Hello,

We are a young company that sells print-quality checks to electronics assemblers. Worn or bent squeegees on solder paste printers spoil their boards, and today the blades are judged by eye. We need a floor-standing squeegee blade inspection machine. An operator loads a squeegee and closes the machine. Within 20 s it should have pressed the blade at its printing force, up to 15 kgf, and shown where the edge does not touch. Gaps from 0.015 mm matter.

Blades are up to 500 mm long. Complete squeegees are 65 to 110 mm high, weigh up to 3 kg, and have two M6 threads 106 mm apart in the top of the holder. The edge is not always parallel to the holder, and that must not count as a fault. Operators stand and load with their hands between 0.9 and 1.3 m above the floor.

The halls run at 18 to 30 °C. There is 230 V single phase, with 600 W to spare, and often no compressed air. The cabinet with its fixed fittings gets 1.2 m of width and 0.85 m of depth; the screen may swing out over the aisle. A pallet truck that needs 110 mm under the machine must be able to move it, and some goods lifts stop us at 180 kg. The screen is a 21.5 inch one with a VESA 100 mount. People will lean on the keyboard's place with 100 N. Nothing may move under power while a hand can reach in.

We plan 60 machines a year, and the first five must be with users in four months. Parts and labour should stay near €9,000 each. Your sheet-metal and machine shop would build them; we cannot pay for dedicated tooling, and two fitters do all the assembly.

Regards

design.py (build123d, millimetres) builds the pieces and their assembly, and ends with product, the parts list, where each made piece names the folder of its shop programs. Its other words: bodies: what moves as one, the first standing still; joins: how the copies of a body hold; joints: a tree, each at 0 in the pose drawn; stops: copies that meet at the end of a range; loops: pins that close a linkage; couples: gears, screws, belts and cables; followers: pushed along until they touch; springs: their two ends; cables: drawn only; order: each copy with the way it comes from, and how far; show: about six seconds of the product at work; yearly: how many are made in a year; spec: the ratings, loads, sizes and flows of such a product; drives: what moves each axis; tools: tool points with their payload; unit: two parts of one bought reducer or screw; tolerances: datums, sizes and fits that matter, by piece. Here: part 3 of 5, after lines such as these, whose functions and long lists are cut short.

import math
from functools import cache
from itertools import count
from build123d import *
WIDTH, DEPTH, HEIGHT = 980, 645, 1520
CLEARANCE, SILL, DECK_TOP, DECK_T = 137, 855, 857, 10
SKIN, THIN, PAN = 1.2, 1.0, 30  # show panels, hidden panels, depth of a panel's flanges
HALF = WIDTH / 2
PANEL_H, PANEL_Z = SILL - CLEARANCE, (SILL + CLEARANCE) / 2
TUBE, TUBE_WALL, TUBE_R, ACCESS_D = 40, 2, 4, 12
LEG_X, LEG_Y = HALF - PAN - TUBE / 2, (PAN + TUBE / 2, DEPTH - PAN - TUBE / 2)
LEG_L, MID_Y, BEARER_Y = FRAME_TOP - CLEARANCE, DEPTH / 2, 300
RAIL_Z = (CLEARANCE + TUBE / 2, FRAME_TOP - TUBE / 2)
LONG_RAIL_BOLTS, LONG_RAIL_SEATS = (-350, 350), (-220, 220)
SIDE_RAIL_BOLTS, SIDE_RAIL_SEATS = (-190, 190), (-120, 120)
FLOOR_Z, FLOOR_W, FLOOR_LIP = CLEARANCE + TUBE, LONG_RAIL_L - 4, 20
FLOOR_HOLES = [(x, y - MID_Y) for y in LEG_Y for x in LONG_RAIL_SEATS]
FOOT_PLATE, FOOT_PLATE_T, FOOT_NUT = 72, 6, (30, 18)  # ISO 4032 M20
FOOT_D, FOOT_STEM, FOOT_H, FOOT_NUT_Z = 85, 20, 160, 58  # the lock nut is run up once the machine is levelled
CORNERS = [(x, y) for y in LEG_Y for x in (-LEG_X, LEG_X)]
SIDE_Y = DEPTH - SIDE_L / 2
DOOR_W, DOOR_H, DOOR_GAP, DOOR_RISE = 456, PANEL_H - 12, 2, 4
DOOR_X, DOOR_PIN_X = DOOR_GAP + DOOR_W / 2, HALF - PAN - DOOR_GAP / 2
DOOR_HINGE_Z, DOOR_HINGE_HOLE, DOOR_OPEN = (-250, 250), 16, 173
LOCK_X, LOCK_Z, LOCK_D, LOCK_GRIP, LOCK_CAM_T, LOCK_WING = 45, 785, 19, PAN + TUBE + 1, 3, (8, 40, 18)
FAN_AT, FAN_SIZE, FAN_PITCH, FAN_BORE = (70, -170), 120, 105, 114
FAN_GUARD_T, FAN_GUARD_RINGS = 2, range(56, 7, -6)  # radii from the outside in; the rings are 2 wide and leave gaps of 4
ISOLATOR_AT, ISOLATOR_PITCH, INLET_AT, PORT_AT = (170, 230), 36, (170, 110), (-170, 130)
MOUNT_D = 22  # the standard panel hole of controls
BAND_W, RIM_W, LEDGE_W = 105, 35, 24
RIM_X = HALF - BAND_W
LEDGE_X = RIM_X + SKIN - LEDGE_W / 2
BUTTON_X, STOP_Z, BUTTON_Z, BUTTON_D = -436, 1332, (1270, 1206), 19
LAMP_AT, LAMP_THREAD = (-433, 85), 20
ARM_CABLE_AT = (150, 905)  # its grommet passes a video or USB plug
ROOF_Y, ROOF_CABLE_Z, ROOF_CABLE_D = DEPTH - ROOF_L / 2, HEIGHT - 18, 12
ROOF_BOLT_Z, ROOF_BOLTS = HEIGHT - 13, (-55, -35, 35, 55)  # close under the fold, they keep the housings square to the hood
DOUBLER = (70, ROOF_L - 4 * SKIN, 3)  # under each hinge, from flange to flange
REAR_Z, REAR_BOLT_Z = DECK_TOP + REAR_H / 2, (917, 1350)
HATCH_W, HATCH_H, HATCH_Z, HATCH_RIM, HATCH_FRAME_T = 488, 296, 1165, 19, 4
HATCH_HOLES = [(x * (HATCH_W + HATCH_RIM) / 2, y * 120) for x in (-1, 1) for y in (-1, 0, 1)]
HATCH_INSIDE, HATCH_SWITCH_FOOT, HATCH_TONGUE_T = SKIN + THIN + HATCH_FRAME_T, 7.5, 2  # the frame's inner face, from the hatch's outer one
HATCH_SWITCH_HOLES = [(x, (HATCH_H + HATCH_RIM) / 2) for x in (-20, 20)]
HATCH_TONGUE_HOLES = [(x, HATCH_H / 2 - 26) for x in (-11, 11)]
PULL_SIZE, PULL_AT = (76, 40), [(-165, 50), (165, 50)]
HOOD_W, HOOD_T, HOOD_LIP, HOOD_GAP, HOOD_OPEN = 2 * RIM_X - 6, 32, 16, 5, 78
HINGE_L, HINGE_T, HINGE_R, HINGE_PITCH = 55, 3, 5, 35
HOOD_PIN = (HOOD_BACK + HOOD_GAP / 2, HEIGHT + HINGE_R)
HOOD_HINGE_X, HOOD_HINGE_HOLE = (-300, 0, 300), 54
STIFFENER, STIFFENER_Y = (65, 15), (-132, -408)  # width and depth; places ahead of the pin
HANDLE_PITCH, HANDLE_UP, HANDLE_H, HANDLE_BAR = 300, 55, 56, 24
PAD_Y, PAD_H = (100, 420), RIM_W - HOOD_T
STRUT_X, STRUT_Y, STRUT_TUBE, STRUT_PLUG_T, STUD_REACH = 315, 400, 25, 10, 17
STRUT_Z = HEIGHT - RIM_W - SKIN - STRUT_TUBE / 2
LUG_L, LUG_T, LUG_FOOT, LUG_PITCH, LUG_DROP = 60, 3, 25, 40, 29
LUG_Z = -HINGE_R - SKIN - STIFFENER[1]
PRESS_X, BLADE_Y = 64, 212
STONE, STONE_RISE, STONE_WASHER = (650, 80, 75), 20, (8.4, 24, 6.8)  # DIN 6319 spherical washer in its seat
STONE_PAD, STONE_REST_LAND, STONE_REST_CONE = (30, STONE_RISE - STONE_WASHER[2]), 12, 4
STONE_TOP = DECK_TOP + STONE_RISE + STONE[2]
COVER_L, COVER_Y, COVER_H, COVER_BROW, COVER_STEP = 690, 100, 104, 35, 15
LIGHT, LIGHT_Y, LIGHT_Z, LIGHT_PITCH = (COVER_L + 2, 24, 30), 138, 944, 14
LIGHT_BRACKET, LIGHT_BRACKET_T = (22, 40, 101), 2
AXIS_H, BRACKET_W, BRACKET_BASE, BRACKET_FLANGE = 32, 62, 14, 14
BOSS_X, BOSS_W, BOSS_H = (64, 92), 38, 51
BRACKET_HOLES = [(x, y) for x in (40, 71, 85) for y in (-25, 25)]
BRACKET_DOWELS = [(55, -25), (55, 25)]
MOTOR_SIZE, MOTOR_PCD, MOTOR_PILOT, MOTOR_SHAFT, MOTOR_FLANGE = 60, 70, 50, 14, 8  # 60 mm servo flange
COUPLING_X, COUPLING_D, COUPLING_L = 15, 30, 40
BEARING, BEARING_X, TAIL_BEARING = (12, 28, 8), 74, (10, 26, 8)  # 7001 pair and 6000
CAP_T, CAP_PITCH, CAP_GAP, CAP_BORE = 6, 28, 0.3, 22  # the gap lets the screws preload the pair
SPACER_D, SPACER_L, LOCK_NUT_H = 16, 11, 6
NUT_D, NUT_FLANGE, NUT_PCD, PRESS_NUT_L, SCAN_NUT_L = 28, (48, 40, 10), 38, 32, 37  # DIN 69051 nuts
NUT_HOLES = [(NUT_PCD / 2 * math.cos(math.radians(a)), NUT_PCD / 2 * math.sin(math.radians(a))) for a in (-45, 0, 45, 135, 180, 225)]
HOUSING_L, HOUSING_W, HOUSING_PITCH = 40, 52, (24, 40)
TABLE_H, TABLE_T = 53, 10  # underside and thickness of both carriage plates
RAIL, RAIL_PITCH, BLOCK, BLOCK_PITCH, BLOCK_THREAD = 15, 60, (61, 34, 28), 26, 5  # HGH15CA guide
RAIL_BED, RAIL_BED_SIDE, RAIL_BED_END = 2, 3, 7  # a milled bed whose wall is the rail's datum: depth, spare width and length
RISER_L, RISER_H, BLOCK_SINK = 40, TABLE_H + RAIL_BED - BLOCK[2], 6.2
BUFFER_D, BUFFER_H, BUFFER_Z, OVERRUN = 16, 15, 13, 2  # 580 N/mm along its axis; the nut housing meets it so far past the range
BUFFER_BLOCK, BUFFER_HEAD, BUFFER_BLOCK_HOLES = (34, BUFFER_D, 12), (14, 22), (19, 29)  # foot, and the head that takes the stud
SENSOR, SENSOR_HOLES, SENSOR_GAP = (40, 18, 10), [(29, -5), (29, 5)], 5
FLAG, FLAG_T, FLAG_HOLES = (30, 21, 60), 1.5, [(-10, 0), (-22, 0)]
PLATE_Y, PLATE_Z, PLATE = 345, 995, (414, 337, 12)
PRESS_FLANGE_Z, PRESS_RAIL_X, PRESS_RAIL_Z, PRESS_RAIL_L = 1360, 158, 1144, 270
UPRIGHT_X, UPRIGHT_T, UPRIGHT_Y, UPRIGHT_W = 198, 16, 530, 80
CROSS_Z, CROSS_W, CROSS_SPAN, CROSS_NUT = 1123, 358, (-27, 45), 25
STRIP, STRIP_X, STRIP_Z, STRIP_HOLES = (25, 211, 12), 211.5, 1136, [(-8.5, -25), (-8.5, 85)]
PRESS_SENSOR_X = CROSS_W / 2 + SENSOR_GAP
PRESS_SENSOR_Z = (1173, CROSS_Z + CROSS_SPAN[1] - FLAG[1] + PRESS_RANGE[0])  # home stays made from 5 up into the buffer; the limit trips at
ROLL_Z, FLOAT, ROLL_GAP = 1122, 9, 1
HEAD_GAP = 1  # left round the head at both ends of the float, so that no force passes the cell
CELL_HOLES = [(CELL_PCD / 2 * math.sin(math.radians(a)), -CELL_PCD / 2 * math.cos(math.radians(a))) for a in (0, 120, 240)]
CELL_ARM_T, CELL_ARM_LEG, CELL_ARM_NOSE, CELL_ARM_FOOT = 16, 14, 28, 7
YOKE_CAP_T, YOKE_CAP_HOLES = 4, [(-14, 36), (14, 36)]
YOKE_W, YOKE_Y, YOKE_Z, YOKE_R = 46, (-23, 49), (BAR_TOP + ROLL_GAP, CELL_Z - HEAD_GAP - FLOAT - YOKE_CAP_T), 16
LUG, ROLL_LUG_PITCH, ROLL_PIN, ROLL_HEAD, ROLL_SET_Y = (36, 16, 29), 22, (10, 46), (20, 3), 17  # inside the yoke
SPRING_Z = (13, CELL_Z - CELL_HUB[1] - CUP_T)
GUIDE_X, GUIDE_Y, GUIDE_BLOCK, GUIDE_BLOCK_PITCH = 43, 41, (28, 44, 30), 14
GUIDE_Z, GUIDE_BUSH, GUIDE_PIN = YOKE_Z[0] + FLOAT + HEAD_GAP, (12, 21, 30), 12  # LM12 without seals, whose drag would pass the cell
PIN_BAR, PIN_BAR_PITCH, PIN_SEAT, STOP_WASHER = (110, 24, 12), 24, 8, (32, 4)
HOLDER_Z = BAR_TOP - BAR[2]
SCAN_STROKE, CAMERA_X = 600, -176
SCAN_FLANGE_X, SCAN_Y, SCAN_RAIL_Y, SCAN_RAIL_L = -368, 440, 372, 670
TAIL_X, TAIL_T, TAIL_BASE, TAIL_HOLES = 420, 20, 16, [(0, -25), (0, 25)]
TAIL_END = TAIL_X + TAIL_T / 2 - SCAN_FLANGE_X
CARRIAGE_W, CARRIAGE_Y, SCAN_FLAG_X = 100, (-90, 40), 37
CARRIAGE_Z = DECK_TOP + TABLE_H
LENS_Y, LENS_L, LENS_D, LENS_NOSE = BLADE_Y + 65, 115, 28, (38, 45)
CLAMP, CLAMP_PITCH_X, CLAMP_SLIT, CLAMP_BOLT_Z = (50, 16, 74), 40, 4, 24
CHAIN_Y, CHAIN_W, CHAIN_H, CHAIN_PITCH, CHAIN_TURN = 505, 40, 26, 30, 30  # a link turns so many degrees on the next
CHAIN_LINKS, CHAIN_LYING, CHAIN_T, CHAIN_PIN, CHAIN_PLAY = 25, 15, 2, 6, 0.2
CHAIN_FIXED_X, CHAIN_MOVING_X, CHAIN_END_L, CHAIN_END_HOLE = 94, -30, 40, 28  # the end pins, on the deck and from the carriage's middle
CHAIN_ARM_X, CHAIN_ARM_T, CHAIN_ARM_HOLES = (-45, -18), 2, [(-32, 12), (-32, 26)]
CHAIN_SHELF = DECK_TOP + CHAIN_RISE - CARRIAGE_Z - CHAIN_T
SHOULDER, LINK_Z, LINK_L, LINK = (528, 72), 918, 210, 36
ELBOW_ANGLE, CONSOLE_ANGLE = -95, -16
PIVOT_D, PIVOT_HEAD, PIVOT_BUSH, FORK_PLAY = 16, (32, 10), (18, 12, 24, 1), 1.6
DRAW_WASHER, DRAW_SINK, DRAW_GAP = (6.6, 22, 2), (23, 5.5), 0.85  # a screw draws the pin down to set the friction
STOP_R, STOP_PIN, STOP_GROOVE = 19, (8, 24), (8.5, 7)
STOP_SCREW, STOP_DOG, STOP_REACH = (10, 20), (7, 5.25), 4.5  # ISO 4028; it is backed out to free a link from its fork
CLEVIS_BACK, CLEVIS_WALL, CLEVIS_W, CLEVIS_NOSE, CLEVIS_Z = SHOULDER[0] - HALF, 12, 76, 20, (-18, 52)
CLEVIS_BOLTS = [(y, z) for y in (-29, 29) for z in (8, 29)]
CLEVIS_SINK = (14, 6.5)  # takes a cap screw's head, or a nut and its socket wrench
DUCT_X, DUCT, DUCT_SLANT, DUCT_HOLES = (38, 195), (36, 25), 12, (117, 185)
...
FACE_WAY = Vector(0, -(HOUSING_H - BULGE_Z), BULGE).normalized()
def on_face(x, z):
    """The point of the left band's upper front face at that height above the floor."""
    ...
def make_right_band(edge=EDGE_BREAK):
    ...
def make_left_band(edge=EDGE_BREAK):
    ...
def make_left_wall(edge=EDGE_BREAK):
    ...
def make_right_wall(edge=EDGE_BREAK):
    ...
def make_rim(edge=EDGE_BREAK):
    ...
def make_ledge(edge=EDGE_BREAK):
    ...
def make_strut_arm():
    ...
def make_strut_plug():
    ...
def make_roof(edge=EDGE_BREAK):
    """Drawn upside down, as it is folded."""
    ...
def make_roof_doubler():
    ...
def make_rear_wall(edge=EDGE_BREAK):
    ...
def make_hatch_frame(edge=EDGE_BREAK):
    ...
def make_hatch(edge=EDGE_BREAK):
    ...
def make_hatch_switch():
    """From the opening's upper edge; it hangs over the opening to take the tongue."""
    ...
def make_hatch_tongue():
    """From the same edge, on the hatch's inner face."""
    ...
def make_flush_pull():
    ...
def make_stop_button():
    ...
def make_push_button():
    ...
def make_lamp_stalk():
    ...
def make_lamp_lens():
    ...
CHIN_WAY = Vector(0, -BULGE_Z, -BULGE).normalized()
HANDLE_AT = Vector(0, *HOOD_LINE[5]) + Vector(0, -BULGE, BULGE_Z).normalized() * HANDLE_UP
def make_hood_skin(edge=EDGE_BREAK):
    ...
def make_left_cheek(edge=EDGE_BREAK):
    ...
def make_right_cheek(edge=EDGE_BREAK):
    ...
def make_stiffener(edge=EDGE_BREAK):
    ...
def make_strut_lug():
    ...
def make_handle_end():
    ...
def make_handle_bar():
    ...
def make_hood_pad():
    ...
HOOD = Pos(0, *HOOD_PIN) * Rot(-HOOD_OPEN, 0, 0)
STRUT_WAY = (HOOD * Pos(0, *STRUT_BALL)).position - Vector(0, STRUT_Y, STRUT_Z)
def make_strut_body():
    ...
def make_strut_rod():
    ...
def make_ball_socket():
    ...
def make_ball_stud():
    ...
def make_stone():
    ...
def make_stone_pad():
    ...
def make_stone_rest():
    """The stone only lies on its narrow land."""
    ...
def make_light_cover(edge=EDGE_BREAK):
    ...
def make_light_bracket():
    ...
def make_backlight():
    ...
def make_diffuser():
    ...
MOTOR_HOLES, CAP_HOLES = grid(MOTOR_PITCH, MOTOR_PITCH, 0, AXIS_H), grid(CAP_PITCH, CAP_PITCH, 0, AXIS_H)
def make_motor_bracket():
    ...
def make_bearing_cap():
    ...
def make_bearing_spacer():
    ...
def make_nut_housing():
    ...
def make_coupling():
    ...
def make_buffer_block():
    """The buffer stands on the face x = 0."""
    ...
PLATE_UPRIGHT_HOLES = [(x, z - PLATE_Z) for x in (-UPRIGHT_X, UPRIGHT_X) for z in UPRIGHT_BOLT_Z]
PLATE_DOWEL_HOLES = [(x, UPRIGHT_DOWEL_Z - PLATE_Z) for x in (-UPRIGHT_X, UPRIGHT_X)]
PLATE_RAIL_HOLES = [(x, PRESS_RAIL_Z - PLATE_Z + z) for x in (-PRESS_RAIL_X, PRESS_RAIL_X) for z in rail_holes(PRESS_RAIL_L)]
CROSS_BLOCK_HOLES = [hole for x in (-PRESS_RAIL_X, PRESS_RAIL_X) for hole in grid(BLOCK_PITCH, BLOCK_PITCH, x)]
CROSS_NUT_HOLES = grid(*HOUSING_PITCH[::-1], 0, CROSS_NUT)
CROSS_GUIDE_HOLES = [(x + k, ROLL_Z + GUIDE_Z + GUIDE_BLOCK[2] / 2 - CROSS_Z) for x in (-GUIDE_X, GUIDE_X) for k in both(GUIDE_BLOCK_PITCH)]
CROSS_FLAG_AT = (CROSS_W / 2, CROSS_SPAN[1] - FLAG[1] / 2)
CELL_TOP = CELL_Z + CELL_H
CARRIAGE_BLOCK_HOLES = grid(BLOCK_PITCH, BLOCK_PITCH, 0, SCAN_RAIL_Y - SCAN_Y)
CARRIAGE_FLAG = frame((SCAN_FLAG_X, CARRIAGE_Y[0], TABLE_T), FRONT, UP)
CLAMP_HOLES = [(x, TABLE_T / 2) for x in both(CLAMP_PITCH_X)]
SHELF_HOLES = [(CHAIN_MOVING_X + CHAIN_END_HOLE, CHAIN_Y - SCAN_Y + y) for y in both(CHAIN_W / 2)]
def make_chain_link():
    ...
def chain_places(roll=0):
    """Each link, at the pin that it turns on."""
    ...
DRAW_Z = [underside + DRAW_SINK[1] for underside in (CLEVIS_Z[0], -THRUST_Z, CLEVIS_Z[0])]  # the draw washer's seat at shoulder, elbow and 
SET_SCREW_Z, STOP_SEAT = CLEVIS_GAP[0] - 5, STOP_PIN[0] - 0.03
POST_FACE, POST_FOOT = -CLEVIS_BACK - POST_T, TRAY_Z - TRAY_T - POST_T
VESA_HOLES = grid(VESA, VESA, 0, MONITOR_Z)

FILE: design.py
def make_monitor():
    """From the middle of its VESA face."""
    width, t, height = MONITOR
    face = -MONITOR_HUMP - t
    with BuildPart() as part:
        loft([Plane.XZ * rounded(200, 150, 12), Plane.XZ.offset(MONITOR_HUMP) * rounded(width - 90, height - 60, 20)])
        sweep_y(rounded(width, height, 3), face, -MONITOR_HUMP)
        with BuildSketch(Plane.XZ.offset(MONITOR_HUMP)) as lobe, Locations((0, -height / 2)):
            Ellipse(*MONITOR_LOBE)
        extrude(lobe.sketch, amount=t - 2)
        slab(both(width - 12), (face, face + 0.8), (18 - height / 2, height / 2 - 6), Mode.SUBTRACT)
        holes(on_y(grid(VESA, VESA), 0), BACK, 4, 10)
        bosses([(150 + 16 * k, face, 9 - height / 2) for k in range(5)], FRONT, 5, 0.6)
    return part.part


def make_keyboard():
    width, depth, height = KEYBOARD
    with BuildPart() as part:
        sweep_z(rounded(width, depth, 6), 0, height)
        with Locations((0, 0, height)):
            with Locations((0, KEY_PITCH / 2)), GridLocations(KEY_PITCH, KEY_PITCH, 15, 5):
                Box(KEY_PITCH - 4, KEY_PITCH - 4, 5, align=ON_FLOOR)
            with Locations((0, -2.5 * KEY_PITCH)):
                Box(7 * KEY_PITCH - 4, KEY_PITCH - 4, 5, align=ON_FLOOR)
                with GridLocations(11 * KEY_PITCH, 0, 2, 1), GridLocations(KEY_PITCH, 0, 4, 1):
                    Box(KEY_PITCH - 4, KEY_PITCH - 4, 5, align=ON_FLOOR)
    return part.part


def make_mouse_pad():
    with BuildPart() as part:
        sweep_z(rounded(*MOUSE_PAD[:2], 8), 0, MOUSE_PAD[2])
    return part.part


def mouse_shell(rows):
    sections = []
    for z, half_width, half_length in rows:
        with BuildSketch(Plane.XY.offset(z)) as section:
            Ellipse(half_width, half_length)
        sections.append(section.sketch)
    loft(sections)


def make_mouse_base():
    with BuildPart() as part:
        mouse_shell([(0, 29, 48), (8, 32, 52)])
    return part.part


def make_mouse():
    with BuildPart() as part:
        mouse_shell([(8, 32, 52), (18, 29, 47), (27, 22, 36), (33, 12, 21), (35, 3, 6)])
        with Locations((0, 28, 24)):
            Cylinder(9, 6, rotation=(0, 90, 0))
    return part.part


def make_scanner():
    """From the middle of its grip; it lies with its back up and the window downward."""
    head = [(-117, 14), (-120, -42), (-88, -56), (-57, -2), (-57, 14)]
    with BuildPart() as part:
        sweep_y(outline(head, [4, 10, 10, 6, 2]), *both(58))
        fillet(part.faces().filter_by(Axis.Y).edges(), 1.5)
        bosses([(-60, 0, 0)], RIGHT, SCANNER_GRIP, 82)
        sweep_x(outline([(-16, 13), (-16, -24), (16, -24), (16, 13)], [12, 10, 10, 12]), 22, 36)
    return part.part


def make_scanner_boot():
    with BuildPart() as part:
        sweep_y(outline([(36, 13), (36, -28), (58, -28), (62, 13)], [0, 5, 14, 8]), *both(34))
    return part.part


def make_scanner_trigger():
    with BuildPart() as part:
        sweep_y(outline([(-56, -SCANNER_GRIP / 2), (-38, -21), (-30, -SCANNER_GRIP / 2)], [0, 5, 0]), *both(14))
    return part.part


def make_scanner_bumper():
    with BuildPart() as part:
        sweep_y(outline([(-108, -38), (-86, -38), (-76, 6), (-84, 6)], 3), -31, -29)
    return part.part


CLIP_RISE, CLIP_T = TRAY_Z - TRAY_T - SCANNER_AT[2], 0.8


def make_scanner_clip():
    r = SCANNER_GRIP / 2 - 0.2
    with BuildPart() as part:
        bosses([(-8, 0, 0)], RIGHT, 2 * (r + CLIP_T), 16)
        slab(both(16), both(18), (0, CLIP_RISE))
        holes([(8, 0, 0)], RIGHT, 2 * r, 16)
        slab(both(16), both(18 - 2 * CLIP_T), (0, CLIP_RISE - CLIP_T), Mode.SUBTRACT)
        slab(both(16), both(20), (-r - CLIP_T, 0), Mode.SUBTRACT)
        holes([(0, 0, CLIP_RISE)], UP, FREE[4], CLIP_T)
    return part.part


# Electrics; z stands off the panel or wall

DIN_RAIL_HOLES = [(DIN_AT[0] + x, DIN_AT[1]) for x in DIN_HOLES]
TRUNK_PANEL_HOLES = [(x, TRUNK_Y) for x in TRUNK_HOLES]
DRIVE_HOLES = [(x, DRIVE_Y + y) for x in DRIVE_X for y in both(DRIVE_PITCH)]
FILTER_HOLES = [(FILTER_AT[0] + x, FILTER_AT[1]) for x in both(FILTER_PITCH)]
EARTH_HOLES = [(EARTH_AT[0] + x, EARTH_AT[1]) for x in both(EARTH_PITCH)]
BACK_PANEL_HOLES = [(x, y) for x in (-LEG_X, LEG_X) for y in BACK_PANEL_BOLTS]
DEVICE_HOLES = DIN_RAIL_HOLES + TRUNK_PANEL_HOLES + DRIVE_HOLES + FILTER_HOLES + EARTH_HOLES
BOARD_HOLES = grid(*BOARD_PITCH)

def make_electrical_panel():
    (width, height), t = BACK_PANEL, BACK_PANEL_T
    with BuildPart() as part:
        sweep_x(folded([(-height / 2, BACK_PANEL_LIP), (-height / 2, -t), (height / 2, -t), (height / 2, BACK_PANEL_LIP)], t, [4, 4]), *both(width))
        holes(on_z(BACK_PANEL_HOLES, 0), UP, FREE[5] + 1, t)
        holes(on_z(DEVICE_HOLES, 0), UP, CLINCH[4][0], t)
        holes(on_z(shifted(BOARD_HOLES, *BOARD_AT), 0), UP, CLINCH[3][0], t)
    return part.part


def make_din_rail():
    width, height, length = DIN_RAIL
    half = [(13.5, 0), (13.5, height - 1), (width / 2, height - 1), (width / 2, height), (12.5, height), (12.5, 1)]
    with BuildPart() as part:
        sweep_x(outline(half + [(-y, z) for y, z in half[::-1]]), *both(length))
        holes([(x, 0, 0) for x in DIN_HOLES], DOWN, FREE[4], 1)
    return part.part


def din_device(width, height, shoulder, depth, poles):
    """A case that hooks over the rail, with a terminal screw for each pole on both shoulders."""
    rail, rise = DIN_RAIL[:2]
    slab(both(width), both(height), (3, shoulder))
    slab(both(width), both(height - 36), (shoulder, depth))
    slab(both(width), both(rail + 0.1), (rise - 1.05, rise), Mode.SUBTRACT)
    slab(both(width), both(rail - 5), (3, rise), Mode.SUBTRACT)
    holes([((k + 0.5) * width / poles - width / 2, y, shoulder) for k in range(poles) for y in both(height - 18)], UP, 4.5, 4)


@cache
def make_breaker():
    with BuildPart() as part:
        din_device(36, BREAKER_H, 55, 72, 2)
        slab(both(30), (2, 9), (72, 82))
    return part.part


def make_contactor():
    with BuildPart() as part:
        din_device(45, CONTACTOR_H, 62, 86, 4)
        slab(both(12), both(8), (86, 88))
    return part.part


def make_power_supply():
    with BuildPart() as part:
        din_device(40, SUPPLY_H, 112, 118, 4)
        with Locations((0, 0, 60)), GridLocations(40, 9, 2, 10):
            Box(2, 4, 60, mode=Mode.SUBTRACT)
    return part.part


@cache
def make_slim_module():
    with BuildPart() as part:
        din_device(22.5, MODULE_H, 92, 114, 3)
    return part.part


def make_terminal_strip():
    with BuildPart() as part:
        din_device(48, TERMINAL_H, 46, 54, 8)
    return part.part


def make_trunking():
    length, width, height = TRUNK
    slot, pitch = TRUNK_SLOT
    with BuildPart() as part:
        Box(*TRUNK, align=ON_FLOOR)
        slab(both(length), both(width - 3), (1.5, height), Mode.SUBTRACT)
        with Locations((0, 0, 10)), GridLocations(pitch, 0, length // pitch, 1):
            Box(slot, width, height, align=ON_FLOOR, mode=Mode.SUBTRACT)
        with BuildSketch(), Locations(*[(x, 0) for x in TRUNK_HOLES]):
            SlotOverall(12, FREE[4])
        extrude(amount=1.5, mode=Mode.SUBTRACT)
    return part.part


def make_servo_drive():
    width, height, depth = DRIVE
    with BuildPart() as part:
        Box(*DRIVE, align=ON_FLOOR)
        Box(width, DRIVE_PITCH + 12, 3, align=ON_FLOOR)
        with Locations(*[(width / 2, 0, z) for z in range(15, depth - 10, 10)]):
            Box(16, height, 6, mode=Mode.SUBTRACT)
        for x, y, length in ((-10, 40, 40), (-10, -25, 60), (7, 35, 36), (7, 2, 14), (7, -30, 20)):  # mains, motor, control, safety and encoder plugs
            slab((x - 5, x + 5), (y - length / 2, y + length / 2), (depth, depth + 16))
        holes([(0, y, 0) for y in both(DRIVE_PITCH)], DOWN, FREE[4], 3)
    return part.part


def make_mains_filter():
    with BuildPart() as part:
        sweep_z(rounded(*FILTER[:2], 4), 0, FILTER[2])
        sweep_z(rounded(FILTER_PITCH + 12, 24, 6), 0, 1)
        holes([(x, 0, 0) for x in both(FILTER_PITCH)], DOWN, FREE[4], 1)
    return part.part


def make_filter_terminals():
    with BuildPart() as part:
        slab(both(FILTER[0] - 10), (FILTER[1] / 2, FILTER[1] / 2 + 14), (8, FILTER[2]))
        holes([(x, FILTER[1] / 2 + 7, FILTER[2]) for x in (-22, -14, 14, 22)], UP, 4.5, 4)
    return part.part


def make_earth_bar():
    length, width, height = EARTH_BAR
    with BuildPart() as part:
        Box(length, width, 3, align=ON_FLOOR)
        slab(both(length - 24), both(width), (height - 14, height))
        for x in both(length - 27):
            slab((x - 1.5, x + 1.5), both(width), (0, height))
        holes([(x, 0, 0) for x in both(EARTH_PITCH)], DOWN, FREE[4], 3)
        holes([(x, 0, height) for x in EARTH_WAYS], UP, 4.5, 3)
    return part.part


def make_interface_board():
    with BuildPart() as part:
        Box(*BOARD, align=ON_FLOOR)
        holes(on_z(BOARD_HOLES, 0), DOWN, 3.2, BOARD[2])
    return part.part


def make_computer():
    width, depth, height = PC
    with BuildPart() as part:
        Box(*PC, align=ON_FLOOR)
        fillet(part.edges().filter_by(Axis.Y).group_by(Axis.Z)[-1], 4)
        Box(PC_PITCH[0] + 20, depth, 2, align=ON_FLOOR)
        holes(on_z(grid(*PC_PITCH), 0), DOWN, FREE[4], 2)
        with Locations((-70, depth / 2, height / 2)), GridLocations(9, 0, 12, 1):
            Box(4, 4, height - 50, mode=Mode.SUBTRACT)
        for z in (40, 80, 120):  # ports, frame grabber and motion card
            slab((20, 120), (depth / 2, depth / 2 + 8), (z - 8, z + 8))
    return part.part


def make_fan():
    with BuildPart() as part:
        sweep_z(rounded(FAN_SIZE, FAN_SIZE, 6), 0, 25)
        Hole(FAN_BORE / 2)
        Cylinder(22, 25, align=ON_FLOOR)
        with Locations((0, 0, 12)), PolarLocations(39, 7):
            Box(39, 24, 1.5, rotation=(35, 0, 0))
        holes(on_z(grid(FAN_PITCH, FAN_PITCH), 0), DOWN, 4, 25)
    return part.part


def make_fan_filter():
    with BuildPart() as part:
        sweep_z(rounded(FAN_SIZE + 4, FAN_SIZE + 4, 6), -8, 0)
        with GridLocations(0, 8, 1, 11):
            Box(88, 5, 8, align=HANGING, mode=Mode.SUBTRACT)
        holes(on_z(grid(FAN_PITCH, FAN_PITCH), 0), UP, FREE[4], 8)
    return part.part


def make_fan_guard():
    with BuildPart() as part:
        with BuildSketch():
            for r in FAN_GUARD_RINGS:
                Circle(r + 1)
                Circle(r - 1, mode=Mode.SUBTRACT)
            for turn in (45, -45):
                Rectangle(FAN_PITCH * math.sqrt(2), 3, rotation=turn)
            with Locations(*grid(FAN_PITCH, FAN_PITCH)):
                Circle(5)
        extrude(amount=FAN_GUARD_T)
        holes(on_z(grid(FAN_PITCH, FAN_PITCH), FAN_GUARD_T), UP, FREE[4], FAN_GUARD_T)
    return part.part


def make_isolator():
    with BuildPart() as part:
        sweep_z(rounded(48, 48, 4), -6, 0)
        sweep_z(rounded(10, 40, 4), -24, -6)
        Cylinder(MOUNT_D / 2 - 0.1, 14, align=ON_FLOOR)
        holes(on_z(ISOLATOR_HOLES, 0), UP, FREE[4], 6)
    return part.part


def make_isolator_body():
    with BuildPart() as part:
        sweep_z(rounded(46, 52, 3), 0, 60)
        holes([(0, 0, 0)], DOWN, MOUNT_D, 16)
        holes(on_z(ISOLATOR_HOLES, 0), DOWN, 4, 8)
    return part.part


def make_data_port():
    with BuildPart() as part:
        spin([(0, -3), (13, -3), (14, 0), (MOUNT_D / 2, 0), (MOUNT_D / 2, 30), (0, 30)])
        slab(both(13), (2, 8), (-3, 8), Mode.SUBTRACT)
        slab(both(12), (-8, 0), (-3, 10), Mode.SUBTRACT)
    return part.part


def make_mains_inlet():
    with BuildPart() as part:
        spin([(0, -2), (9, -2), (9, -14), (12, -14), (12, -3), (14, -3), (14, 0), (MOUNT_D / 2, 0), (MOUNT_D / 2, 24), (0, 24)])
        with Locations((0, 0, -2)), PolarLocations(4.5, 3):
            Cylinder(1.25, 9, align=HANGING)
    return part.part


@cache
def make_cable_saddle():
    width, span, height = SADDLE
    with BuildPart() as part:
        sweep_z(rounded(width, SADDLE_PITCH + 8, 2), 0, SADDLE_FOOT)
        slab(both(width), both(span + 4), (0, height + 2))
        slab(both(width), both(span), (0, height), Mode.SUBTRACT)
        holes(on_z(SADDLE_HOLES, 0), DOWN, FREE[3], SADDLE_FOOT)
    return part.part


@cache
def make_weld_stud():
    with BuildPart() as part:
        spin([(0, 0), (STUD_FLANGE_D / 2, 0), (STUD_FLANGE_D / 2, STUD_FLANGE), (2, STUD_FLANGE), (2, STUD_L), (0, STUD_L)])
    return part.part


@cache
def make_earth_lug():
    with BuildPart() as part:
        Cylinder(4.5, 1, align=ON_FLOOR)
        slab(both(5), (0, 9), (0, 1))
        slab(both(5), (8, 18), (0, 5))
        Hole(2.15)
    return part.part


# Where the pieces stand

SIDES = (-1, 1)
DECK, FLOOR = Pos(0, 0, DECK_TOP), Pos(0, MID_Y, FLOOR_Z)
FRONT_PANEL = frame((0, 0, PANEL_Z), LEFT, BACK)
LEFT_PANEL, RIGHT_PANEL = frame((-HALF, SIDE_Y, PANEL_Z), BACK, RIGHT), frame((HALF, SIDE_Y, PANEL_Z), FRONT, LEFT)
DOORS = [frame((side * DOOR_X, DEPTH, PANEL_Z + DOOR_RISE), RIGHT, FRONT) for side in SIDES]
DOOR_HINGES = [frame((side * DOOR_PIN_X, DEPTH + HINGE_R, PANEL_Z + z), (0, 0, side), BACK) for side in SIDES for z in DOOR_HINGE_Z]
LOCKS = [frame((side * LOCK_X, DEPTH, LOCK_Z), RIGHT, FRONT) for side in SIDES]
ROOF, REAR = frame((0, ROOF_Y, HEIGHT), LEFT, DOWN), frame((0, DEPTH, REAR_Z), RIGHT, FRONT)
HATCH = frame((0, DEPTH + SKIN, HATCH_Z), RIGHT, FRONT)
ROOF_HINGES, HOOD_HINGES = [Pos(x, *HOOD_PIN) for x in HOOD_HINGE_X], [HOOD * Pos(x, 0, 0) for x in HOOD_HINGE_X]
HANDLE = HOOD * frame(HANDLE_AT, RIGHT, CHIN_WAY)
STRUTS = [frame((side * STRUT_X, STRUT_Y, STRUT_Z), (side, 0, 0), STRUT_WAY) for side in SIDES]
STRUT_PLUGS = [frame((side * (STRUT_X + STUD_REACH), STRUT_Y, STRUT_Z), BACK, (side, 0, 0)) for side in SIDES]
STRUT_ENDS = [strut * end for strut in STRUTS for end in (Pos(), Pos(0, 0, STRUT_WAY.length) * Rot(180, 0, 0))]
STOP, LAMP = frame(on_face(BUTTON_X, STOP_Z), RIGHT, FACE_WAY), Pos(*LAMP_AT, HEIGHT)
BUTTONS = [frame(on_face(BUTTON_X, z), RIGHT, FACE_WAY) for z in BUTTON_Z]
BACKLIGHT = Pos(PRESS_X, LIGHT_Y, LIGHT_Z)
ALONG_X, UNDER = Rot(0, 90, 0), Rot(180, 0, 0)

DRIVES = [frame((PRESS_X, PLATE_Y, PRESS_FLANGE_Z), DOWN, FRONT), frame((SCAN_FLANGE_X, SCAN_Y, DECK_TOP), RIGHT, UP)]
AXES = [drive * Pos(0, 0, AXIS_H) for drive in DRIVES]
MOTORS = [AXES[0], AXES[1] * Rot(-90, 0, 0)]
HOUSINGS = [axis * Pos(x, 0, 0) for axis, x in zip(AXES, HOUSING_X)]
BUFFER_BLOCKS = [drive * frame((x, y, 0), (way, 0, 0), UP) for drive, faces in zip(DRIVES, BUFFER_FACES) for x, y, way in faces]
BEARINGS = [axis * Pos(BEARING_X + k * BEARING[2], 0, 0) * ALONG_X for axis in AXES for k in (0, 1)]
TAIL = AXES[1] * Pos(TAIL_END - TAIL_BEARING[2], 0, 0) * ALONG_X
BACK_PLATE, CROSS = frame((PRESS_X, PLATE_Y, PLATE_Z), RIGHT, FRONT), frame((PRESS_X, PLATE_Y - TABLE_H, CROSS_Z), RIGHT, FRONT)
SENSOR_STRIP = frame((PRESS_X + STRIP_X, PLATE_Y, STRIP_Z), RIGHT, FRONT)
SENSORS = [frame((PRESS_X + PRESS_SENSOR_X, PLATE_Y - STRIP[2], z), RIGHT, FRONT) for z in PRESS_SENSOR_Z] + scan_sensor_places()
BLOCKS = [*(frame((PRESS_X + side * PRESS_RAIL_X, PLATE_Y + RAIL_BED, CROSS_Z), UP, FRONT) for side in SIDES), Pos(CAMERA_X, SCAN_RAIL_Y, DECK_TOP - RAIL_BED)]
HEAD = Pos(PRESS_X, BLADE_Y, ROLL_Z)
GUIDES = [HEAD * Pos(side * GUIDE_X, GUIDE_Y, GUIDE_Z) for side in SIDES]
SQUEEGEE = HEAD * Pos(0, 0, HOLDER_Z)
CARRIAGE, LENS = Pos(CAMERA_X, SCAN_Y, CARRIAGE_Z), frame((CAMERA_X, LENS_Y, STONE_TOP), RIGHT, BACK)
LENS_CLAMP = Pos(CAMERA_X, SCAN_Y + CARRIAGE_Y[0], STONE_TOP)
FLAGS = [CROSS * Pos(*CROSS_FLAG_AT, TABLE_T), CARRIAGE * CARRIAGE_FLAG]
CHAIN_PLACES, CHAIN_END = chain_places(), CARRIAGE * Pos(CHAIN_MOVING_X, CHAIN_Y - SCAN_Y, CHAIN_SHELF + CHAIN_T + CHAIN_H / 2)

UPPER_LINK = Pos(*SHOULDER, LINK_Z)
FORE_LINK = UPPER_LINK * Pos(LINK_L, 0, LINK + PIVOT_BUSH[3]) * Rot(0, 0, ELBOW_ANGLE)
CONSOLE = FORE_LINK * Pos(LINK_L, 0, 0) * Rot(0, 0, CONSOLE_ANGLE - ELBOW_ANGLE)
EYES, CLEVISES = [UPPER_LINK, FORE_LINK, CONSOLE], [UPPER_LINK, CONSOLE * Rot(0, 0, 90)]
DRAW_SEATS = [eye * Pos(0, 0, z) * UNDER for eye, z in zip(EYES, DRAW_Z)]
SCANNER, MOUSE = CONSOLE * Pos(SCANNER_AT), CONSOLE * Pos(*MOUSE_AT, TRAY_Z + MOUSE_PAD[2])

ELECTRICS = frame((0, PAN + TUBE + RIVET_NUT[3] + BACK_PANEL_T, BACK_PANEL_Z), LEFT, BACK)
BOARD_Z = STANDOFF - BACK_PANEL_T
SADDLES = [*(frame((PRESS_X + side * UPRIGHT_X + UPRIGHT_T / 2, *SADDLE_AT), UP, RIGHT) for side in SIDES), FORE_LINK * Pos(DUCT_HOLES[0], 0, 0) * UNDER]
EARTH_STUDS = {  # on the inner face of each piece; the lug's tail points along y
    "Left panel": LEFT_PANEL * Pos(*EARTH_STUD_AT, THIN),
    "Front leg": frame((TUBE / 2 - LEG_X, LEG_Y[0], PANEL_Z + EARTH_STUD_AT[1]), BACK, RIGHT),
    "Left door": DOORS[0] * Pos(-EARTH_STUD_AT[0], EARTH_STUD_AT[1], THIN),
    "Front panel": FRONT_PANEL * Pos(*EARTH_STUD_AT, SKIN),
    "Right door": DOORS[1] * Pos(*EARTH_STUD_AT, THIN),
    "Right panel": RIGHT_PANEL * Pos(-EARTH_STUD_AT[0], EARTH_STUD_AT[1], THIN),
    "Left wall": frame((SKIN - HALF, *WALL_EARTH_AT), BACK, RIGHT),
    "Right wall": frame((HALF - SKIN, *WALL_EARTH_AT), FRONT, LEFT),
    "Roof": frame((*ROOF_EARTH_AT, HEIGHT - SKIN), LEFT, DOWN),
    "Rear wall": frame((REAR_EARTH_AT[0], DEPTH - THIN, REAR_EARTH_AT[1]), UP, FRONT),
    "Hood skin": HOOD * frame((*HOOD_EARTH_AT, -HINGE_R - SKIN), LEFT, DOWN),
}
DECK_EARTH = DECK * frame((*DECK_EARTH_AT, -DECK_T), LEFT, DOWN)
EARTH_LUGS = [*(place * Pos(0, 0, STUD_FLANGE) for place in EARTH_STUDS.values()), DECK_EARTH * Pos(0, 0, TOOTHED_WASHER[2])]


def on_rail(x):
    return ELECTRICS * Pos(x, DIN_AT[1], 0)


def leaf_seats(hinges, side, hole, z, way):
    return [seat for hinge in hinges for seat in seats([(x, side * hole, z - HINGE_R) for x in both(HINGE_PITCH)], way, hinge)]


def drive_fixings(name, k):
    return {
        f"{name} buffers": ("Buffer", [seat for block in BUFFER_BLOCKS[2 * k : 2 * k + 2] for seat in seats([(0, 0, BUFFER_Z)], LEFT, block)]),
        f"{name} buffer blocks": ("Cap screw M5x20", seats(on_z(buffer_block_holes(BUFFER_FACES[k]), BUFFER_BLOCK[2]), UP, DRIVES[k])),
        f"{name} cap": ("Cap screw M4x12", seats(on_x(CAP_HOLES, BOSS_X[1] + CAP_GAP + CAP_T), RIGHT, DRIVES[k])),
        f"{name} nut": ("Cap screw M5x20", seats(on_x(NUT_HOLES, HOUSING_L / 2 + NUT_FLANGE[2]), RIGHT, HOUSINGS[k])),
        f"{name} motor": ("Cap screw M5x20", seats(on_x(MOTOR_HOLES, -MOTOR_FLANGE), LEFT, DRIVES[k])),
        f"{name} dowels": ("Dowel", seats(on_z(BRACKET_DOWELS, -DOWEL_SUNK), UP, DRIVES[k])),
        f"{name} bracket": ("Cap screw M5x25", seats(on_z(BRACKET_HOLES, BRACKET_BASE), UP, DRIVES[k])),
        f"{name} flag": ("Cap screw M3x10", seats(on_z(FLAG_HOLES, FLAG_T), UP, FLAGS[k])),
        f"{name} sensors": ("Cap screw M3x16", [seat for sensor in SENSORS[2 * k : 2 * k + 2] for seat in seats(on_z(SENSOR_HOLES, SENSOR[2]), UP, sensor)]),
    }


def door_fixings(name, k, panel):
    hinges, bolts = DOOR_HINGES[2 * k : 2 * k + 2], panel_nuts(SIDE_RAIL_BOLTS, SIDES[k] * (SIDE_Y - MID_Y))
    return {
        f"{name} panel nuts": ("Clinch nut M5", seats(on_z(bolts, PAN - THIN), DOWN, panel) + leaf_seats(hinges, 1, DOOR_HINGE_HOLE, -THIN, DOWN)),
        f"{name} panel": ("Button screw M5x10", seats(on_z(bolts, PAN + TUBE_WALL), UP, panel)),
        f"{name} door nuts": ("Clinch nut M5", leaf_seats(hinges, -1, DOOR_HINGE_HOLE, -THIN, DOWN)),
        f"{name} door leaves": ("Button screw M5x10, thread lock", leaf_seats(hinges, -1, DOOR_HINGE_HOLE, HINGE_T, UP)),
        f"{name} door": ("Button screw M5x10, thread lock", leaf_seats(hinges, 1, DOOR_HINGE_HOLE, HINGE_T, UP)),
        f"{name} cam": ("Button screw M6x12", seats([(0, 0, LOCK_GRIP + LOCK_CAM_T + 0.1)], UP, LOCKS[k])),
        f"{name} rim nuts": ("Clinch nut M5", seats([(SIDES[k] * (RIM_X + SKIN), ROOF_Y + y, ROOF_BOLT_Z) for y in ROOF_BOLTS], (SIDES[k], 0, 0))),
    }


RAIL_SEAT = RAIL - 5.3 - RAIL_BED
FIXINGS = {  # each set of fasteners: what they are, and where they sit
    "floor nuts": ("Clinch nut M4", seats(on_z(grid(*PC_PITCH, *PC_AT), 0), DOWN, FLOOR)),
    "floor rail nuts": ("Clinch nut M5", seats(on_z(FLOOR_HOLES, SKIN), UP, FLOOR)),
    "floor": ("Button screw M5x10", seats(on_z(FLOOR_HOLES, -TUBE_WALL), DOWN, FLOOR)),
    "computer": ("Button screw M4x10", seats(on_z(grid(*PC_PITCH, *PC_AT), SKIN + 2), UP, FLOOR)),
    "front panel nuts": ("Clinch nut M5", seats(on_z(panel_nuts(LONG_RAIL_BOLTS), PAN - SKIN), DOWN, FRONT_PANEL)),
    "front panel": ("Button screw M5x10", seats(on_z(panel_nuts(LONG_RAIL_BOLTS), PAN + TUBE_WALL), UP, FRONT_PANEL)),
    **door_fixings("left", 0, LEFT_PANEL),
    **door_fixings("right", 1, RIGHT_PANEL),
    "fan": ("Cap screw M4x20", seats(on_z(grid(FAN_PITCH, FAN_PITCH, *FAN_AT), -8), DOWN, LEFT_PANEL)),
    "fan guard": ("Button screw M4x10", seats(on_z(grid(FAN_PITCH, FAN_PITCH, *FAN_AT), THIN + 25 + FAN_GUARD_T), UP, LEFT_PANEL)),
    "isolator": ("Cap screw M4x12", seats(on_z(shifted(ISOLATOR_HOLES, *ISOLATOR_AT), -6), DOWN, LEFT_PANEL)),
    "device nuts": ("Clinch nut M4", seats(on_z(DEVICE_HOLES, -BACK_PANEL_T), DOWN, ELECTRICS)),
    "din rail": ("Button screw M4x10", seats(on_z(DIN_RAIL_HOLES, 1), UP, ELECTRICS)),
    "trunking": ("Button screw M4x10", seats(on_z(TRUNK_PANEL_HOLES, 1.5), UP, ELECTRICS)),
    "servo drives": ("Button screw M4x10", seats(on_z(DRIVE_HOLES, 3), UP, ELECTRICS)),
    "filter": ("Button screw M4x10", seats(on_z(FILTER_HOLES, 1), UP, ELECTRICS)),
    "earth": ("Button screw M4x10", seats(on_z(EARTH_HOLES, 3), UP, ELECTRICS)),
    **{f"{piece} stud": ("Earth stud", [place]) for piece, place in EARTH_STUDS.items()},
    **{f"{piece} earth": ("Lock nut M4", [lug * Pos(0, 0, 1)]) for piece, lug in zip(EARTH_STUDS, EARTH_LUGS)},
    "deck earth": ("Button screw M4x10", [EARTH_LUGS[-1] * Pos(0, 0, 1)]),
    "standoffs": ("Standoff", seats(on_z(shifted(BOARD_HOLES, *BOARD_AT), -BACK_PANEL_T), UP, ELECTRICS)),
    "board": ("Button screw M3x8", seats(on_z(shifted(BOARD_HOLES, *BOARD_AT), BOARD_Z + BOARD[2]), UP, ELECTRICS)),
    "leg nuts": ("Rivet nut", seats(on_z(BACK_PANEL_HOLES, -BACK_PANEL_T - RIVET_NUT[3]), UP, ELECTRICS)),
    "electrical panel": ("Cap screw M5x16", seats(on_z(BACK_PANEL_HOLES, 0), UP, ELECTRICS)),
    "deck": ("Button screw M5x10", seats(on_z(DECK_FRAME_HOLES, -DECK_T - TUBE_WALL), DOWN, DECK)),
    "stone": ("Cap screw M8x45", seats(on_z(DECK_STONE_HOLES, -DECK_T), DOWN, DECK)),
    "stone rest": ("Cap screw M6x20", seats(on_z(DECK_REST_HOLES, -DECK_T), DOWN, DECK)),
    "backlight": ("Button screw M4x10", [seat for side in SIDES for seat in seats([(side * (LIGHT[0] / 2 + LIGHT_BRACKET_T), 0, z) for z in both(LIGHT_PITCH)], (side, 0, 0), BACKLIGHT)]),
    "light brackets": ("Button screw M4x10", seats(on_z(DECK_LIGHT_HOLES, LIGHT_BRACKET_T), UP, DECK)),
    "cover": ("Button screw M4x10", seats(on_z(DECK_COVER_HOLES, SKIN), UP, DECK)),
    **drive_fixings("press", 0),
    **drive_fixings("scan", 1),
    "scan rail": ("Cap screw M4x16", seats(on_z(DECK_RAIL_HOLES, RAIL_SEAT), UP, DECK)),
    "tail support": ("Cap screw M5x25", seats(on_z(shifted(TAIL_HOLES, TAIL_X, SCAN_Y), TAIL_BASE), UP, DECK)),
    "carriage": ("Cap screw M4x35", seats(on_z(CARRIAGE_BLOCK_HOLES, TABLE_T - BLOCK_SINK), UP, CARRIAGE)),
    "carriage nut": ("Cap screw M5x16", seats(on_z(grid(*HOUSING_PITCH), TABLE_T - COUNTERBORE[5][1]), UP, CARRIAGE)),
    "lens clamp": ("Cap screw M4x25", seats(on_y(CLAMP_HOLES, CARRIAGE_Y[0] - CLAMP[1]), FRONT, CARRIAGE)),
    "lens": ("Cap screw M4x40", seats([(CLAMP[0] / 2, -CLAMP[1] / 2, CLAMP_BOLT_Z)], RIGHT, LENS_CLAMP)),
    "chain arm": ("Button screw M4x10, thread lock", seats(on_z(CHAIN_ARM_HOLES, TABLE_T + CHAIN_ARM_T), UP, CARRIAGE)),
    "shelf nuts": ("Clinch nut M4", seats(on_z(SHELF_HOLES, CHAIN_SHELF - CHAIN_ARM_T), DOWN, CARRIAGE)),
    "chain head": ("Button screw M4x10", seats(on_z(SHELF_HOLES, CHAIN_SHELF + 2 * CHAIN_T), UP, CARRIAGE)),
    "chain foot": ("Button screw M4x10", seats(on_z(DECK_CHAIN_HOLES, CHAIN_T), UP, DECK)),
    "uprights": ("Cap screw M8x25", seats(on_z(DECK_UPRIGHT_HOLES, -DECK_T), DOWN, DECK)),
    "upright dowels": ("Dowel", seats(on_z(DECK_KEY_HOLES, -DOWEL_SUNK), UP, DECK)),
    "saddles": ("Cap screw M3x10", [seat for saddle in SADDLES[:2] for seat in seats(on_z(SADDLE_HOLES, SADDLE_FOOT), UP, saddle)]),
    "plate dowels": ("Dowel", seats(on_z(PLATE_DOWEL_HOLES, -2), DOWN, BACK_PLATE)),
    "back plate": ("Cap screw M6x20", seats(on_z(PLATE_UPRIGHT_HOLES, -COUNTERBORE[6][1]), UP, BACK_PLATE)),
    "press rails": ("Cap screw M4x16", seats(on_z(PLATE_RAIL_HOLES, RAIL_SEAT), UP, BACK_PLATE)),
    "sensor strip": ("Cap screw M3x20", seats(on_z(STRIP_HOLES, STRIP[2]), UP, SENSOR_STRIP)),
    "cross plate": ("Cap screw M4x35", seats(on_z(CROSS_BLOCK_HOLES, TABLE_T - BLOCK_SINK), UP, CROSS)),
    "guide holder": ("Cap screw M5x16", seats(on_z(CROSS_GUIDE_HOLES, COUNTERBORE[5][1]), DOWN, CROSS)),

    "cell arm": ("Cap screw M5x35", seats(on_z(CROSS_NUT_HOLES, TABLE_T + CELL_ARM_LEG), UP, CROSS)),
    "load cell": ("Cap screw M4x20", seats(on_z(CELL_HOLES, CELL_TOP + CELL_ARM_T - COUNTERBORE[4][1]), UP, HEAD)),
    "spring cup": ("Cap screw M6x12, thread lock", seats([(0, 0, SPRING_Z[1])], DOWN, HEAD)),
    "yoke cap": ("Cap screw M4x12", seats(on_z(YOKE_CAP_HOLES, YOKE_Z[1] + YOKE_CAP_T), UP, HEAD)),
    "pin bar": ("Cap screw M5x20", seats([(x, GUIDE_Y, YOKE_Z[0] - PIN_BAR[2]) for x in both(PIN_BAR_PITCH)], DOWN, HEAD)),
    "stop washers": ("Cap screw M6x12, thread lock", [guide * Pos(0, 0, GUIDE_BLOCK[2] + HEAD_GAP + STOP_WASHER[1]) for guide in GUIDES]),
    "guide pins": ("Cap screw M6x12, thread lock", [guide * Pos(0, 0, -FLOAT - HEAD_GAP - PIN_BAR[2]) * UNDER for guide in GUIDES]),
    "roll lug": ("Cap screw M5x25", seats([(x, 0, HOLDER_Z + COUNTERBORE[5][1]) for x in both(ROLL_LUG_PITCH)], DOWN, HEAD)),
    "roll pin": ("Set screw M4x10, thread lock", seats([(ROLL_PIN[0] / 2 - 0.02 + 10, ROLL_SET_Y, 0)], RIGHT, HEAD)),
    "arm post": ("Cap screw M6x20", seats(on_z(DECK_POST_HOLES, ARM_POST[2]), UP, DECK)),
    "housings": ("Button screw M5x10", seats(on_z(DECK_WALL_HOLES, SKIN), UP, DECK)),
    "roof nuts": ("Clinch nut M5", leaf_seats(ROOF_HINGES, 1, HOOD_HINGE_HOLE, -SKIN - DOUBLER[2], DOWN)),
    "roof": ("Button screw M5x10", [seat for side in SIDES for seat in seats([(side * (RIM_X - SKIN), ROOF_Y + y, ROOF_BOLT_Z) for y in ROOF_BOLTS], (-side, 0, 0))]),
    "rear wall nuts": ("Clinch nut M5", seats([(side * LEDGE_X, DEPTH - RIM_W + THIN, z) for side in SIDES for z in REAR_BOLT_Z], BACK)),
    "rear wall": ("Button screw M5x10", seats([(side * LEDGE_X, DEPTH - RIM_W - SKIN, z) for side in SIDES for z in REAR_BOLT_Z], FRONT)),
    "hatch": ("Button screw M4x8", seats(on_z(HATCH_HOLES, 0), DOWN, HATCH)),
    "hatch switch": ("Cap screw M4x12", seats(on_z(HATCH_SWITCH_HOLES, HATCH_INSIDE + HATCH_SWITCH_FOOT), UP, HATCH)),
    "hatch tongue": ("Button screw M4x10", seats(on_z(HATCH_TONGUE_HOLES, 0), DOWN, HATCH)),
    "hatch tongue nuts": ("Lock nut M4", seats(on_z(HATCH_TONGUE_HOLES, SKIN + HATCH_TONGUE_T), UP, HATCH)),
    "hood nuts": ("Clinch nut M5", leaf_seats(HOOD_HINGES, -1, HOOD_HINGE_HOLE, -SKIN, DOWN)),
    "hood leaves": ("Button screw M5x10, thread lock", leaf_seats(HOOD_HINGES, -1, HOOD_HINGE_HOLE, HINGE_T, UP)),
    "hood": ("Button screw M5x10, thread lock", leaf_seats(ROOF_HINGES, 1, HOOD_HINGE_HOLE, HINGE_T, UP)),
    "handle": ("Button screw M6x12", seats([(x, 0, -SKIN) for x in both(HANDLE_PITCH)], DOWN, HANDLE)),
    "strut nuts": ("Lock nut M8", [end * Pos(STUD_REACH + LUG_T, 0, 0) * ALONG_X for end in STRUT_ENDS[1::2]]),
    "wall clevis": ("Cap screw M6x20", seats(on_x(CLEVIS_BOLTS, CLEVIS_WALL - CLEVIS_BACK - CLEVIS_SINK[1]), RIGHT, UPPER_LINK)),
    "duct": ("Button screw M4x10, thread lock", seats([(x, 0, -SKIN) for x in DUCT_HOLES], DOWN, UPPER_LINK)),
    "shoulder pin": ("Set screw M5x10, thread lock", seats([(PIVOT_D / 2 - 0.02 + 10, 0, SET_SCREW_Z)], RIGHT, CLEVISES[0])),
    "elbow pin": ("Set screw M5x10, thread lock", seats([(LINK_L + PIVOT_D / 2 - 0.02 + 10, 0, LINK - 12)], RIGHT, UPPER_LINK)),
    "swivel pin": ("Set screw M5x10, thread lock", seats([(PIVOT_D / 2 - 0.02 + 10, 0, SET_SCREW_Z)], RIGHT, CLEVISES[1])),
    **{f"{name} draw": ("Button screw M6x12, thread lock", [seat * Pos(0, 0, DRAW_WASHER[2])]) for name, seat in zip(("shoulder", "elbow", "swivel"), DRAW_SEATS)},
    **{f"{name} stop": ("Stop screw, thread lock", seats([(-STOP_R, 0, STOP_REACH - STOP_SCREW[1])], DOWN, place)) for name, place in zip(("shoulder", "swivel"), CLEVISES)},
    "post studs": ("Clinch stud M5x18", seats(on_y(CLEVIS_BOLTS, POST_FACE), BACK, CONSOLE)),
    "monitor post": ("Lock nut M5", seats(on_x(CLEVIS_BOLTS, CLEVIS_WALL - CLEVIS_BACK - CLEVIS_SINK[1]), RIGHT, CLEVISES[1])),
    "arm saddle": ("Cap screw M3x10", seats(on_z(SADDLE_HOLES, SADDLE_FOOT), UP, SADDLES[2])),
    "monitor": ("Cap screw M4x12", seats(on_y(VESA_HOLES, -CLEVIS_BACK), BACK, CONSOLE)),
    "tray studs": ("Clinch stud M4x16", seats(on_z(TRAY_STUDS, TRAY_Z), DOWN, CONSOLE)),
    "clip stud": ("Clinch stud M4x10", seats(on_z([SCANNER_AT[:2]], TRAY_Z), DOWN, CONSOLE)),
    "scanner clip": ("Lock nut M4", seats([(0, 0, CLIP_RISE - CLIP_T)], DOWN, SCANNER)),
    "tray": ("Lock nut M4", seats(on_z(TRAY_STUDS, POST_FOOT), DOWN, CONSOLE)),
}


def places_of(fastener):
    return [place for kind, places in FIXINGS.values() if kind == fastener for place in places]


if __name__ == "__main__":
    front_leg, rear_leg, long_rail, side_rail, foot_plate = make_front_leg(), make_rear_leg(), make_long_rail(), make_side_rail(), make_foot_plate()
    foot, rim, ledge, strut_arm, strut_plug = make_levelling_foot(), make_rim(), make_ledge(), make_strut_arm(), make_strut_plug()
    chain_link = make_chain_link()
    assembly = Compound(children=[
        *[Pos(x, y, CLEARANCE) * front_leg for x, y in CORNERS[:2]],  # Front leg
        *[Pos(x, y, CLEARANCE) * rear_leg for x, y in CORNERS[2:]],  # Rear leg
        *[Pos(0, y, z) * Rot(0, 0, turn) * long_rail for y, turn in zip(LEG_Y, (0, 180)) for z in RAIL_Z],  # Long rail
        Pos(0, BEARER_Y, RAIL_Z[1]) * long_rail,  # Long rail-5
        *[Pos(side * LEG_X, MID_Y, z) * Rot(0, 0, 90 * side) * side_rail for side in SIDES for z in RAIL_Z],  # Side rail
        *[Pos(x, y, CLEARANCE - FOOT_PLATE_T) * foot_plate for x, y in CORNERS],  # Foot plate
        *[Pos(x, y, CLEARANCE - FOOT_PLATE_T - FOOT_NUT[1]) * make_nut(FOOT_STEM, *FOOT_NUT) for x, y in CORNERS],  # Weld nut
        *[Pos(x, y, 0) * foot for x, y in CORNERS],  # Levelling foot
        *[Pos(x, y, FOOT_NUT_Z) * make_nut(FOOT_STEM, *FOOT_NUT) for x, y in CORNERS],  # Foot nut
        FLOOR * make_floor(),  # Floor-1
        FRONT_PANEL * make_front_panel(),  # Front panel-1
        LEFT_PANEL * make_left_panel(),  # Left panel-1
        RIGHT_PANEL * make_right_panel(),  # Right panel-1
        DOORS[0] * make_left_door(),  # Left door-1
        DOORS[1] * make_right_door(),  # Right door-1
        *[place * make_hinge_leaf(DOOR_HINGE_HOLE, 1) for place in DOOR_HINGES],  # Door hinge
        *[place * make_hinge_leaf(DOOR_HINGE_HOLE, -1) for place in DOOR_HINGES],  # Door hinge leaf
        *[place * make_lock_body() for place in LOCKS],  # Lock body
        *[place * make_lock_spindle() for place in LOCKS],  # Lock spindle
        *[place * Pos(0, 0, LOCK_GRIP + 0.1) * make_lock_cam() for place in LOCKS],  # Lock cam
        *[place * Pos(0, 0, THIN) * make_nut(LOCK_D, 22, 3) for place in LOCKS],  # Lock body nut
        DECK * make_deck(),  # Deck-1
        *[DECK * Pos(x, y, 0) * make_grommet(GROMMET, DECK_T) for x, y in GROMMET_AT],  # Deck grommet
        DECK * Pos(-HALF, 0, 0) * make_left_wall(),  # Left wall-1
        DECK * Pos(HALF, 0, 0) * make_right_wall(),  # Right wall-1
        DECK * Pos(BAND_W / 2 - HALF, 0, 0) * make_left_band(),  # Left band-1
        DECK * Pos(HALF - BAND_W / 2, 0, 0) * make_right_band(),  # Right band-1
        *[DECK * Pos(side * (RIM_X + SKIN / 2), 0, 0) * rim for side in SIDES],  # Rim
        *[DECK * Pos(side * LEDGE_X, 0, 0) * ledge for side in SIDES],  # Ledge
        *[place * Pos(0, 0, STRUT_PLUG_T) * strut_arm for place in STRUT_PLUGS],  # Strut arm
        *[place * strut_plug for place in STRUT_PLUGS],  # Strut plug
        *[Pos(side * LEDGE_X, y, HEIGHT - RIM_W) * UNDER * make_hood_pad() for side in SIDES for y in PAD_Y],  # Hood pad
        frame((HALF, *ARM_CABLE_AT), BACK, RIGHT) * make_grommet(GROMMET, SKIN),  # Wall grommet-1
        ROOF * make_roof(),  # Roof-1
        *[ROOF * Pos(-x, 0, SKIN) * make_roof_doubler() for x in HOOD_HINGE_X],  # Roof doubler
        frame((SKIN - RIM_X, ROOF_Y, ROOF_CABLE_Z), BACK, RIGHT) * make_grommet(ROOF_CABLE_D, 2 * SKIN),  # Roof grommet-1
        REAR * make_rear_wall(),  # Rear wall-1
        HATCH * Pos(0, 0, SKIN + THIN) * make_hatch_frame(),  # Hatch frame-1
        HATCH * make_hatch(),  # Hatch-1
        *[HATCH * Pos(x, y, 0) * make_flush_pull() for x, y in PULL_AT],  # Flush pull
        HATCH * Pos(0, HATCH_H / 2, HATCH_INSIDE) * make_hatch_switch(),  # Hatch switch-1
        HATCH * Pos(0, HATCH_H / 2, SKIN) * make_hatch_tongue(),  # Hatch tongue-1
        STOP * Pos(0, 0, 1) * make_stop_button(),  # Emergency stop button-1
        STOP * make_ring(MOUNT_D + 0.3, 46, 1),  # Stop ring-1
        STOP * Pos(0, 0, -SKIN - 6) * make_nut(MOUNT_D, 28, 6),  # Panel nut-1
        *[place * make_push_button() for place in BUTTONS],  # Push button
        *[place * Pos(0, 0, -SKIN - 3) * make_nut(BUTTON_D, 22, 3) for place in BUTTONS],  # Button nut
        LAMP * make_lamp_stalk(),  # Lamp stalk-1
        LAMP * Pos(0, 0, 160) * make_lamp_lens(),  # Lamp lens-1
        LAMP * Pos(0, 0, -SKIN - 10) * make_nut(LAMP_THREAD, 30, 10),  # Lamp nut-1
        HOOD * make_hood_skin(),  # Hood skin-1
        HOOD * Pos(-HOOD_W / 2, 0, 0) * make_left_cheek(),  # Left cheek-1
        HOOD * Pos(HOOD_W / 2, 0, 0) * make_right_cheek(),  # Right cheek-1
        *[HOOD * Pos(0, y, LUG_Z) * make_stiffener() for y in STIFFENER_Y],  # Stiffener
        *[HOOD * frame((side * (STRUT_X + STUD_REACH), STIFFENER_Y[1], LUG_Z), (side, 0, 0), UP) * make_strut_lug() for side in SIDES],  # Strut lug
        *[HANDLE * frame((side * HANDLE_PITCH / 2, 0, 0), (side, 0, 0), UP) * make_handle_end() for side in SIDES],  # Handle end
        HANDLE * Pos(0, 0, HANDLE_H - 13.5) * make_handle_bar(),  # Handle bar-1
        ROOF_HINGES[0] * make_hinge_switch(),  # Hinge switch-1
        HOOD_HINGES[0] * make_hinge_leaf(HOOD_HINGE_HOLE, -1),  # Hinge switch leaf-1
        *[place * make_hinge_leaf(HOOD_HINGE_HOLE, 1) for place in ROOF_HINGES[1:]],  # Hood hinge
        *[place * make_hinge_leaf(HOOD_HINGE_HOLE, -1) for place in HOOD_HINGES[1:]],  # Hood hinge leaf
        *[place * make_strut_body() for place in STRUTS],  # Gas spring body
        *[place * make_strut_rod() for place in STRUTS],  # Gas spring rod
        *[place * make_ball_socket() for place in STRUT_ENDS],  # Ball socket
        *[place * ALONG_X * make_ball_stud() for place in STRUT_ENDS],  # Ball stud
        *[DECK * Pos(x, y, 0) * make_stone_pad() for x, y in DECK_STONE_HOLES],  # Stone pad
        *[DECK * Pos(x, y, STONE_PAD[1]) * make_ring(*STONE_WASHER) for x, y in DECK_STONE_HOLES],  # Spherical washer
        DECK * Pos(*DECK_REST_HOLES[0], 0) * make_stone_rest(),  # Stone rest-1
        DECK * Pos(PRESS_X, BLADE_Y, STONE_RISE) * make_stone(),  # Stone-1
        DECK * Pos(PRESS_X, COVER_Y, 0) * make_light_cover(),  # Light cover-1
        *[frame((PRESS_X + side * LIGHT[0] / 2, LIGHT_Y, DECK_TOP), (side, 0, 0), UP) * make_light_bracket() for side in SIDES],  # Light bracket
        BACKLIGHT * make_backlight(),  # Backlight-1
        BACKLIGHT * make_diffuser(),  # Backlight diffuser-1
        *[place * make_motor_bracket() for place in DRIVES],  # Motor bracket
        *[place * make_ring(BEARING[0], 17, BEARING[2]) for place in BEARINGS],  # Screw bearing inner ring
        *[place * make_ring(17.7, *BEARING[1:]) for place in BEARINGS],  # Screw bearing outer ring
        *[axis * Pos(BOSS_X[1] + CAP_GAP, 0, 0) * ALONG_X * make_bearing_cap() for axis in AXES],  # Bearing cap
        *[axis * Pos(BEARING_X - SPACER_L, 0, 0) * ALONG_X * make_bearing_spacer() for axis in AXES],  # Bearing spacer
        *[axis * Pos(BEARING_X - SPACER_L - LOCK_NUT_H, 0, 0) * ALONG_X * make_nut(BEARING[0], 18, LOCK_NUT_H) for axis in AXES],  # Bearing lock nut, thread lock
        *[axis * Pos(COUPLING_X, 0, 0) * make_coupling() for axis in AXES],  # Coupling
        *[place * make_nut_housing() for place in HOUSINGS],  # Nut housing
        *[place * make_buffer_block() for place in BUFFER_BLOCKS],  # Buffer block
